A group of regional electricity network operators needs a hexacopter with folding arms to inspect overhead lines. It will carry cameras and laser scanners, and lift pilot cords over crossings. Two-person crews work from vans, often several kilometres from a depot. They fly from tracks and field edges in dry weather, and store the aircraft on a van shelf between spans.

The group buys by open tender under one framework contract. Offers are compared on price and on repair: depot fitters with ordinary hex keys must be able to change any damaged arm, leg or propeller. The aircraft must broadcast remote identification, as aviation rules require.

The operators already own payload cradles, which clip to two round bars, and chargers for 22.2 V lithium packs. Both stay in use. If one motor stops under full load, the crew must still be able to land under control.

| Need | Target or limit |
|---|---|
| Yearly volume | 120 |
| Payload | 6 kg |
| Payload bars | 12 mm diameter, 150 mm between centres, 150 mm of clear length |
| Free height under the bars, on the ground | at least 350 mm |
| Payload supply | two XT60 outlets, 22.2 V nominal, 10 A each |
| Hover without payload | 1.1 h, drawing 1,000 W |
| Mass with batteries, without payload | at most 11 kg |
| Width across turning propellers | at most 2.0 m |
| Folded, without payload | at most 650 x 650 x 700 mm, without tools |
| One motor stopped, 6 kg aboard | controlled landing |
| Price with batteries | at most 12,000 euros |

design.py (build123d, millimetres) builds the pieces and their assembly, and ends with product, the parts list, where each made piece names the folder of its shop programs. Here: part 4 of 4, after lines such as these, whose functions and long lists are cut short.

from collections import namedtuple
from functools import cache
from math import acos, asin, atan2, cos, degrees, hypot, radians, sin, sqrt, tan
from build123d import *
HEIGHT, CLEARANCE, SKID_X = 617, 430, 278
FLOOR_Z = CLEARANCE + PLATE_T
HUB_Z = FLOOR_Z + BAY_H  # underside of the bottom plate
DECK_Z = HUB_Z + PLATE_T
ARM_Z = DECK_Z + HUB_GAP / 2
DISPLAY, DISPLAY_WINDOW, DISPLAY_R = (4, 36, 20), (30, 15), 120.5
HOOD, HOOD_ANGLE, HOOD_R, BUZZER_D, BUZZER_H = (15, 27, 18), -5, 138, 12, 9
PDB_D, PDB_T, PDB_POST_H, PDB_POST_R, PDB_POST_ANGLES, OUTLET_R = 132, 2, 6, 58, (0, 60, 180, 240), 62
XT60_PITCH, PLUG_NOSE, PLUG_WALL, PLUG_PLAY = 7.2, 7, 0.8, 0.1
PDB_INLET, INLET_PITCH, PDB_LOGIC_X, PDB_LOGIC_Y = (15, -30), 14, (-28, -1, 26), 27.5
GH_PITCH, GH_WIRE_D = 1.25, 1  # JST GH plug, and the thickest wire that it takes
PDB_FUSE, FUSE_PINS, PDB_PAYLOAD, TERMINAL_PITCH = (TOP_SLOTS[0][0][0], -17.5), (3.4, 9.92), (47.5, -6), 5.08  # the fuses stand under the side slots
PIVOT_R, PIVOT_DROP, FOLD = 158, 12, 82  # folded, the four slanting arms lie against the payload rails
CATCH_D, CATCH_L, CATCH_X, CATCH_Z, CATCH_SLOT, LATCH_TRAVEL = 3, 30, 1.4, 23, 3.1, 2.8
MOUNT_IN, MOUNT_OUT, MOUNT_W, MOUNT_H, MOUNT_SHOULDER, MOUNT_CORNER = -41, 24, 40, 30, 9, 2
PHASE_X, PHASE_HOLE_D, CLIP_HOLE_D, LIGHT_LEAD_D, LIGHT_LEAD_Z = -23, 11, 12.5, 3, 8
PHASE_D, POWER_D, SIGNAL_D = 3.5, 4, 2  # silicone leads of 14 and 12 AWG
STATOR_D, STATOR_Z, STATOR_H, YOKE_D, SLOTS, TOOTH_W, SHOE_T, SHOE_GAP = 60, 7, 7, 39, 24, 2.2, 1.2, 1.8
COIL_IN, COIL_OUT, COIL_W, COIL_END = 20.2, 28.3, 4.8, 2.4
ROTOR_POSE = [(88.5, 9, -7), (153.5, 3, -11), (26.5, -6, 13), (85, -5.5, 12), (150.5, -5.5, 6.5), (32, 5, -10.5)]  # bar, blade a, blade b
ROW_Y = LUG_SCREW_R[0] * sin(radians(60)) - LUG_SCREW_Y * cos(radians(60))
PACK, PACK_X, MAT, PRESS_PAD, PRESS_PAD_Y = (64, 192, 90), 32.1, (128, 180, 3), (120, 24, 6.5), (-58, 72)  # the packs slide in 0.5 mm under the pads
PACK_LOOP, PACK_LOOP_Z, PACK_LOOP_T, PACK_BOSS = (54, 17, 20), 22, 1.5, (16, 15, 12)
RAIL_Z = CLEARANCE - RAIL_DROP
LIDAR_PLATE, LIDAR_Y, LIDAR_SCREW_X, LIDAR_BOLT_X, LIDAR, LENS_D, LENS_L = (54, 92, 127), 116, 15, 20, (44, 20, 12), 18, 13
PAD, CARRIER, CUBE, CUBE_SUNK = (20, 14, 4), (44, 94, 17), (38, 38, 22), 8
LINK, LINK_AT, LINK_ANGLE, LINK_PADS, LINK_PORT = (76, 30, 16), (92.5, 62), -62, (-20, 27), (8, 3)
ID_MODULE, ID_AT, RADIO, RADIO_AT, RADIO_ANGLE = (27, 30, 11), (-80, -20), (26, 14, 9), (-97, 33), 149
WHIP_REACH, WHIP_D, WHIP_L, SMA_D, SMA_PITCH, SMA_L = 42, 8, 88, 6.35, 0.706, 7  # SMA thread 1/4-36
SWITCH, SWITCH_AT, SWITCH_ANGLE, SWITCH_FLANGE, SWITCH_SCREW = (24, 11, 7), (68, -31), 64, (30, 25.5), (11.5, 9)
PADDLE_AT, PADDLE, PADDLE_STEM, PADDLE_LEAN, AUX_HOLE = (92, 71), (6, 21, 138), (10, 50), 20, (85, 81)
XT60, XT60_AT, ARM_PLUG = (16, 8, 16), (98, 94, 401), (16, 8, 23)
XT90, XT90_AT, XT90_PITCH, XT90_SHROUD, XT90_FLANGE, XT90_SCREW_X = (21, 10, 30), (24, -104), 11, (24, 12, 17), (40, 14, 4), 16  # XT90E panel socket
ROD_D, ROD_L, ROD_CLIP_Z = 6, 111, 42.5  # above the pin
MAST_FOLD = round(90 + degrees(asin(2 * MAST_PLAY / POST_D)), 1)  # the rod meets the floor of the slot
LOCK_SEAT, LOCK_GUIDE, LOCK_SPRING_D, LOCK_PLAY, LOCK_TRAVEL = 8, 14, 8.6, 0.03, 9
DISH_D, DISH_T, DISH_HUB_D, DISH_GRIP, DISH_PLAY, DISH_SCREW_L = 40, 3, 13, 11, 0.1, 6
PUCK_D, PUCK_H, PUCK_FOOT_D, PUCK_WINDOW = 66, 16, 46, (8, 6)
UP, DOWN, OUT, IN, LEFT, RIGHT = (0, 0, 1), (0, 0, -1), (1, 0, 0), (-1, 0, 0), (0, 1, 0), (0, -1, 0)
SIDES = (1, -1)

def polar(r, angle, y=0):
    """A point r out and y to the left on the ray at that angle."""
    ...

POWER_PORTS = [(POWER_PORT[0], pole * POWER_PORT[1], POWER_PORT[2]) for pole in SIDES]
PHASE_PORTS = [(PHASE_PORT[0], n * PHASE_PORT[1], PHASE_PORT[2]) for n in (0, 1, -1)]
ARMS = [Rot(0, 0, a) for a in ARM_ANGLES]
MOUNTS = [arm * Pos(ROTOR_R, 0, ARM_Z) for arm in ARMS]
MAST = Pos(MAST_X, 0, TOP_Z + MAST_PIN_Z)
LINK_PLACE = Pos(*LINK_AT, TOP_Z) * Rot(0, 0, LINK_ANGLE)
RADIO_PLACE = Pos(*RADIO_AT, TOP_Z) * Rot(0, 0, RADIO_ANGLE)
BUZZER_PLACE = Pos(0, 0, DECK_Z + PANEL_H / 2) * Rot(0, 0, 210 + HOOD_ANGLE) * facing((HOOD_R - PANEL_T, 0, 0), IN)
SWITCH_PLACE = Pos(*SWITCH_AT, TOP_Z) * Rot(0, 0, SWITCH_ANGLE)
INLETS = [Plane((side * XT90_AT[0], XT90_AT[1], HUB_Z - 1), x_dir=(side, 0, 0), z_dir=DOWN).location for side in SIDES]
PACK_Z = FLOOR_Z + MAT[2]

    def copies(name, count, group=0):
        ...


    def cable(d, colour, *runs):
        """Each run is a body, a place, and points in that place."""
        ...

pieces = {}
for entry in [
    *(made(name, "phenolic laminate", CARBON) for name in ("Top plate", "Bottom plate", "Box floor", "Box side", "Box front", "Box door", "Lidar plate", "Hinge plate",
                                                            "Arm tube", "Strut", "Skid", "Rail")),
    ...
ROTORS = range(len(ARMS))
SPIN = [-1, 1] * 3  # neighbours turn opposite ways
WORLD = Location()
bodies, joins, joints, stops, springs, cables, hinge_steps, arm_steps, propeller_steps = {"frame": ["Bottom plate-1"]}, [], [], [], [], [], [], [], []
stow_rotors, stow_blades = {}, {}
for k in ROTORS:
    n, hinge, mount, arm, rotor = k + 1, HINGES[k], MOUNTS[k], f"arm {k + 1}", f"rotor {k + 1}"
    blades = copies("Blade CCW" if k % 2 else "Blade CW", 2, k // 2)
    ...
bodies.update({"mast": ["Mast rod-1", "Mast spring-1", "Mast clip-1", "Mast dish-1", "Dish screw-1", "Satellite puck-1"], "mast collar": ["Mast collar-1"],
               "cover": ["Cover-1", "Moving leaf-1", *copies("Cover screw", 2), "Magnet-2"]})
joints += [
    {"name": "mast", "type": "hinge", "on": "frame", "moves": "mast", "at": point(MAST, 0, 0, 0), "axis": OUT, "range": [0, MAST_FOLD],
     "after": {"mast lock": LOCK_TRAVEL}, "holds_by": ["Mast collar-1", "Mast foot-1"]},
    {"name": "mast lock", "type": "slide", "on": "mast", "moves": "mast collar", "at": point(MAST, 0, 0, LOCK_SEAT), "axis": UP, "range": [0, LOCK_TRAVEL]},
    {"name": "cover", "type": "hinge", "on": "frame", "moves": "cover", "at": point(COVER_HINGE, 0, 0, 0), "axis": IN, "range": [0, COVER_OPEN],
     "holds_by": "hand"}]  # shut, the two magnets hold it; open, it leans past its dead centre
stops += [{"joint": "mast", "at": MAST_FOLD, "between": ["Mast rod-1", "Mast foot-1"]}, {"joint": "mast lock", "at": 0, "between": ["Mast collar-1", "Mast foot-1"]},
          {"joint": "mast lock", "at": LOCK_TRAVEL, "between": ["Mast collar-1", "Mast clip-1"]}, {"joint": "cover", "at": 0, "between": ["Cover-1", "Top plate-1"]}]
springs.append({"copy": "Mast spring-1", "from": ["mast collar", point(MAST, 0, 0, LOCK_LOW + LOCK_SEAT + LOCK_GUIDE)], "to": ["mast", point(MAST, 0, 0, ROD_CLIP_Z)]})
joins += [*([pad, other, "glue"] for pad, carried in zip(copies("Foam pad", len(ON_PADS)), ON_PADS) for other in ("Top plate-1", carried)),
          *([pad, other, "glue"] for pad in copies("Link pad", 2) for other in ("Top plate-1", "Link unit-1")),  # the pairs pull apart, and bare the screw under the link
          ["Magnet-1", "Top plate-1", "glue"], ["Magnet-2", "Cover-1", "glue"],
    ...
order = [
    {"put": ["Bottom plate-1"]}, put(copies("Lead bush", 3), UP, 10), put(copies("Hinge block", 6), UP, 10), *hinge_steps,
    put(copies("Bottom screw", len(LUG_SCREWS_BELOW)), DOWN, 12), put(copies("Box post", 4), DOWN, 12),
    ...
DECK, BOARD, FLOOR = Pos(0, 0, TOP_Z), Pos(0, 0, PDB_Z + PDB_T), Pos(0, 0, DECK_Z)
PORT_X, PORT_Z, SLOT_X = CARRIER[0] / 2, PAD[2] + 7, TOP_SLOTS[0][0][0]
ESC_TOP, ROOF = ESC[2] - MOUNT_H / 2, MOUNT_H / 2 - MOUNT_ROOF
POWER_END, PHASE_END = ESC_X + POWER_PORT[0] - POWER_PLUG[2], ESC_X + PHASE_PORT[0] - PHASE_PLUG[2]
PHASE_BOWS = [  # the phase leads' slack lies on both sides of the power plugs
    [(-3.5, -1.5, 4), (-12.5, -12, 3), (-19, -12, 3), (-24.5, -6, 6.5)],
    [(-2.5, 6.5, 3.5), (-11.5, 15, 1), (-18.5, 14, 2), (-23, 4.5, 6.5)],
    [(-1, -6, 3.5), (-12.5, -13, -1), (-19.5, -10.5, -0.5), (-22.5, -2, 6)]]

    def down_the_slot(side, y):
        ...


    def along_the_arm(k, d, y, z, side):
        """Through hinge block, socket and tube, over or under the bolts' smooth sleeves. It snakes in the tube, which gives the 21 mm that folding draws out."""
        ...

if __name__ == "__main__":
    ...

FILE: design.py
    for k in ROTORS:
        arm, level = f"arm {k + 1}", ARMS[k] * Pos(0, 0, ARM_Z)
        for side, colour, (_, y, z) in zip(SIDES, ("dark red", "black"), POWER_PORTS):
            loop = [(*polar(OUTLET_R + ARM_PLUG[2] - PLUG_NOSE, 30, side * XT60_PITCH / 2), -5), (80 + side, 41 + side * 3, side * 2), (91 + side * 2, 30, 2 + side * 2),
                    (94 + side * 2, 16, side * 2), (102, 4 + side * 2, side - 1)]
            cables.append(cable(POWER_D, colour, ("frame", level, loop), *along_the_arm(k, POWER_D, side * 2.2, -2.4, -1),
                                (arm, MOUNTS[k], [(POWER_END - 5, y, z - MOUNT_H / 2), (POWER_END, y, z - MOUNT_H / 2)])))
        side, y = (1 if k in (0, 1, 5) else -1), (2, 8, 8, 2, -4, -4)[k]
        cables.append(cable(SIGNAL_D, "grey", ("frame", DECK, down_the_slot(side, y)), ("frame", level, [(70, -8 * (k in (0, 2, 5)) + 8 * (k in (1, 3, 4)), 8), (98, 0, 5)]),
                            *along_the_arm(k, SIGNAL_D, 0, 2.6, 1), (arm, MOUNTS[k], [(-33, 2, 3), (-26, 8, 2), (-18, 9.5, -1), (-14, 9.5, ESC_TOP)])))
        for (x, y), (_, port_y, z), bow in zip((polar(PHASE_D / sqrt(3) + 0.05, a) for a in (240, 120, 0)), PHASE_PORTS, PHASE_BOWS):  # long enough to swing the lid down with its controller
            z -= MOUNT_H / 2
            cables.append(cable(PHASE_D, "black", (arm, MOUNTS[k], [(PHASE_END, port_y, z), *bow,
                                                                    (PHASE_X + x, y, ROOF + 1), (PHASE_X + x, y, MOUNT_H / 2 + STATOR_Z - COIL_END - 0.6)])))
        cables.append(cable(1.2, "black", (arm, MOUNTS[k], [(2, -9.5, ESC_TOP), (-4, -13, 1), (2, -14, 6), (12, -7, LIGHT_LEAD_Z - 0.4), (MOUNT_OUT - 5, -0.5, LIGHT_LEAD_Z), (MOUNT_OUT, 0, LIGHT_LEAD_Z)])))

    for side, inlet in zip(SIDES, INLETS):
        for pole, colour in zip(SIDES, ("dark red", "black")):
            x, pad, pin = side * (XT90_AT[0] - pole * XT90_PITCH / 2), side * (PDB_INLET[0] - pole * INLET_PITCH / 2), -pole * XT90_PITCH / 2
            boss = (side * PACK_X, -(PACK[1] + PACK_BOSS[1]) / 2 + pole * 3, PACK_Z + PACK_BOSS[2])
            cables += [cable(5, colour, ("frame", BOARD, [(pad, PDB_INLET[1], 0), (pad, PDB_INLET[1] - 4, 13), (pad, -50, 20)]),
                             ("frame", FLOOR, [(x, XT90_AT[1] + 18, 29), (x, XT90_AT[1] + 4, 24)]), ("frame", inlet, [(pin, 0, -XT90_SHROUD[2])])),
                       cable(5, colour, ("frame", inlet, [(pin, 0, XT90[2] - PLUG_NOSE), (pin - 1, 0, XT90[2] + 5)]),  # the pack's lead bows, and so lets its plug down
                             ("frame", WORLD, [(side * (17 - pole * 2), boss[1], boss[2] + 28), (boss[0] - side * 4, boss[1], boss[2] + 10), boss]))]
            pin, bush, plug = pole * XT60_PITCH / 2, Pos(side * AUX_HOLE[0] + pole * 0.92, AUX_HOLE[1] - side * pole * 0.92, DECK_Z), Pos(side * XT60_AT[0], *XT60_AT[1:])
            x = side * PDB_PAYLOAD[0] + pole * TERMINAL_PITCH / 2
            cables.append(cable(2.5, colour, ("frame", BOARD, [(x, PDB_PAYLOAD[1], 0), (x, PDB_PAYLOAD[1] + 8, 4), (x, 18, 11), (side * 53 + pole * 2, 45, 19)]),
                                ("frame", bush, [(-side * 13, -13, 25), (-side * 1.5, -1.5, 13), (0, 0, 4), (0, 0, -4), (side * 3, 4, -37)]),
                                ("frame", plug, [(pin / 2, 0, 2.5 * XT60[2]), (pin, 0, XT60[2])])))
        cables.append(cable(1.5, "black", ("frame", LINK_PLACE, [(15 + side * 2, -LINK[1] / 2, 8)]),
                            ("frame", DECK, [(66, 38 - side, 4), (49, 33.5 - side, 3), (37 + side, 26 - side, 5), (SLOT_X - 2 + side * 1.2, 17, -1), (SLOT_X - 2 + side * 5, 12, -7),
                                             *([(52, 18, -6)] if side > 0 else [(0, 12, -8), (-45, 25, -6)]), (side * (PADDLE_AT[0] - 12), PADDLE_AT[1] - 6, -10)]),
                            ("frame", WORLD, [(side * PADDLE_AT[0], PADDLE_AT[1], HUB_Z + SMA_L)])))

    NOSE = CARRIER[1] / 2
    cables += [
        *(cable(2, "dark red", ("frame", BOARD, [(x, PDB_LOGIC_Y, 0), (port + (x - port) / 2, 42, 14)]), ("frame", DECK, [(port, 57, -4), (port, 56, 6), (port, NOSE, PORT_Z)]))
          for x, port in zip(PDB_LOGIC_X, (-12, -3))),
        *(cable(GH_WIRE_D, colour, ("frame", BOARD, [(PDB_LOGIC_X[2] + pin * GH_PITCH, PDB_LOGIC_Y, 0), (33 - core, 22 + core, 14)]),
                ("frame", DECK, [(SLOT_X + 3, 17 + core, 0), *((x, y + core, z + core) for x, y, z in ((42, 22.5, 3.5), (49, 30.5, 3), (70, 27, 3), (90, 17, 6)))]),
                ("frame", LINK_PLACE, [(LINK[0] / 2 + x, y, z + core) for x, y, z in ((4, -6, 12), (4, 4, 15), (0, 9, 15))]))
          for pin, core, colour in ((-1.5, 0.65, "yellow"), (1.5, -0.65, "black"))),  # 5 V from pin 2, ground from pin 5
        cable(2, "black", ("frame", WORLD, [(0, LIDAR_Y - LIDAR[1] / 2, CLEARANCE - 10), (0, ROW_Y + 2.2, CLEARANCE - 7.7), (0, ROW_Y, CLEARANCE - 2.5), (0, ROW_Y, FLOOR_Z + 2), (0, ROW_Y + 1, FLOOR_Z + 15),
                                            (0, ROW_Y + 1, HUB_Z - 12), (0, ROW_Y, DECK_Z + 2), (1, 91, ARM_Z + 9)]), ("frame", DECK, [(6, 64, -8), (6, 57.5, 0), (6, 55, 7), (6, NOSE, PORT_Z)])),
        cable(3, "black", ("mast", MAST, [(-PUCK_FOOT_D / 2 - 3, 0, ROD_L + DISH_T + 2.5), (-24, 0, ROD_L - 12), (-11, 0, ROD_L - 40), (-11, 0, 35)]),
              ("frame", DECK, [(100, 5, 18), (80, 17, 9), (62, 33, 8), (49, 37.5, 5), (35, 35, 7), (PORT_X, 35, PORT_Z)])),
        cable(3, "black", ("frame", LINK_PLACE, [(0, -LINK[1] / 2, 10)]), ("frame", DECK, [(64, 47, 6), (49, 41, 4), (35, 40, 7), (PORT_X, 40, PORT_Z)])),
        cable(2.5, "black", ("frame", RADIO_PLACE, [(-RADIO[0] / 2, 0, 8)]), ("frame", DECK, [(-75, 28, 6), (-67, 43, 4), (-55, 53, 4), (-42, 53, 4), (-31, 45, 8), (-PORT_X, 40, PORT_Z)])),
        cable(1.5, "black", ("frame", DECK, [(ID_AT[0], ID_AT[1] + ID_MODULE[1] / 2, 9), (-78, 12, 7), (-66, 30, 6), (-58, 45, 5), (-49, 48, 5), (-36, 43, 7), (-PORT_X, 35, PORT_Z)])),
        cable(1.5, "black", ("frame", SWITCH_PLACE, [(0, SWITCH[1] / 2, 4)]), ("frame", DECK, [(49, -29, 4), (38, -38, 7), (PORT_X, -40, PORT_Z)])),
        cable(1.5, "black", ("frame", DECK, [*down_the_slot(1, -30), (41, -55, -9), (41, -90, -13), (33, -112, -16), (16, -113, -18), (13, DISPLAY[0] - DISPLAY_R, -18)])),
        cable(1.5, "black", ("frame", DECK, [*down_the_slot(-1, -30), (-60, -30, -8), (-84, -39, -9)]), ("frame", BUZZER_PLACE, [(0, 0, BUZZER_H + 15), (0, 0, BUZZER_H)]))]

    RUN_UP, FLIGHT = 270, 6 * 360
    flung_out = {f"blade {k + 1}{tag}": -lag for k in ROTORS for tag, lag in zip("ab", ROTOR_POSE[k][1:])}
    product = {
        "name": "Folding-arm hexacopter",
        "yearly": 120,
        "pieces": pieces, "bodies": bodies, "joins": joins, "joints": joints, "stops": stops, "springs": springs, "cables": cables, "order": order,
        # 0.03 N m an ampere: 30 A steady give 33 N a rotor, against 25.4 N in a hover at full mass; the controller's limit of 40 A gives 43 N at 4,300 rpm.
        # With a motor out, the one opposite idles and four carry all: steadily up to 13.5 kg; at full mass with 38 N and 35 A each, which is for landing at once.
        "drives": [{"joint": f"rotor {k + 1}", "by": [f"Stator-{k + 1}", f"Magnet ring-{k + 1}"], "rated": 0.9, "peak": 1.2, "speed": 4300 * 6, "brake": False} for k in ROTORS],
        "tools": [{"on": "Rail-1", "at": [0, 0, RAIL_Z], "payload_kg": 6}],
        "carries": [{"on": ["Rail-1", "Rail-2"], "newtons": 60}],
        "balances": True,
        "beside": copies("Blade holder", 6),  # taken off for flight; folded, each sits on an arm and its blades
        "spec": {"grams": 9566, "volts": 22.2, "watts": 1000, "run_hours": 1.1, "loads": [{"on": "Motor mount-1", "newtons": 43, "way": UP}]},  # a rotor's peak thrust
        "show": [
            {"move": {**{f"rotor {k + 1}": SPIN[k] * RUN_UP for k in ROTORS}, **flung_out}, "seconds": 0.6, "steady": True},
            {"move": {f"rotor {k + 1}": SPIN[k] * FLIGHT + stow_rotors[f"rotor {k + 1}"] for k in ROTORS}, "seconds": 2.6, "steady": True},
            {"move": {**stow_blades, "mast lock": LOCK_TRAVEL}, "seconds": 1},
            {"move": {f"latch {k + 1}": LATCH_TRAVEL for k in ROTORS}, "seconds": 0.3},
            {"move": {"mast": MAST_FOLD, **{f"fold {k + 1}": FOLD for k in ROTORS}}, "seconds": 1.8}],
    }
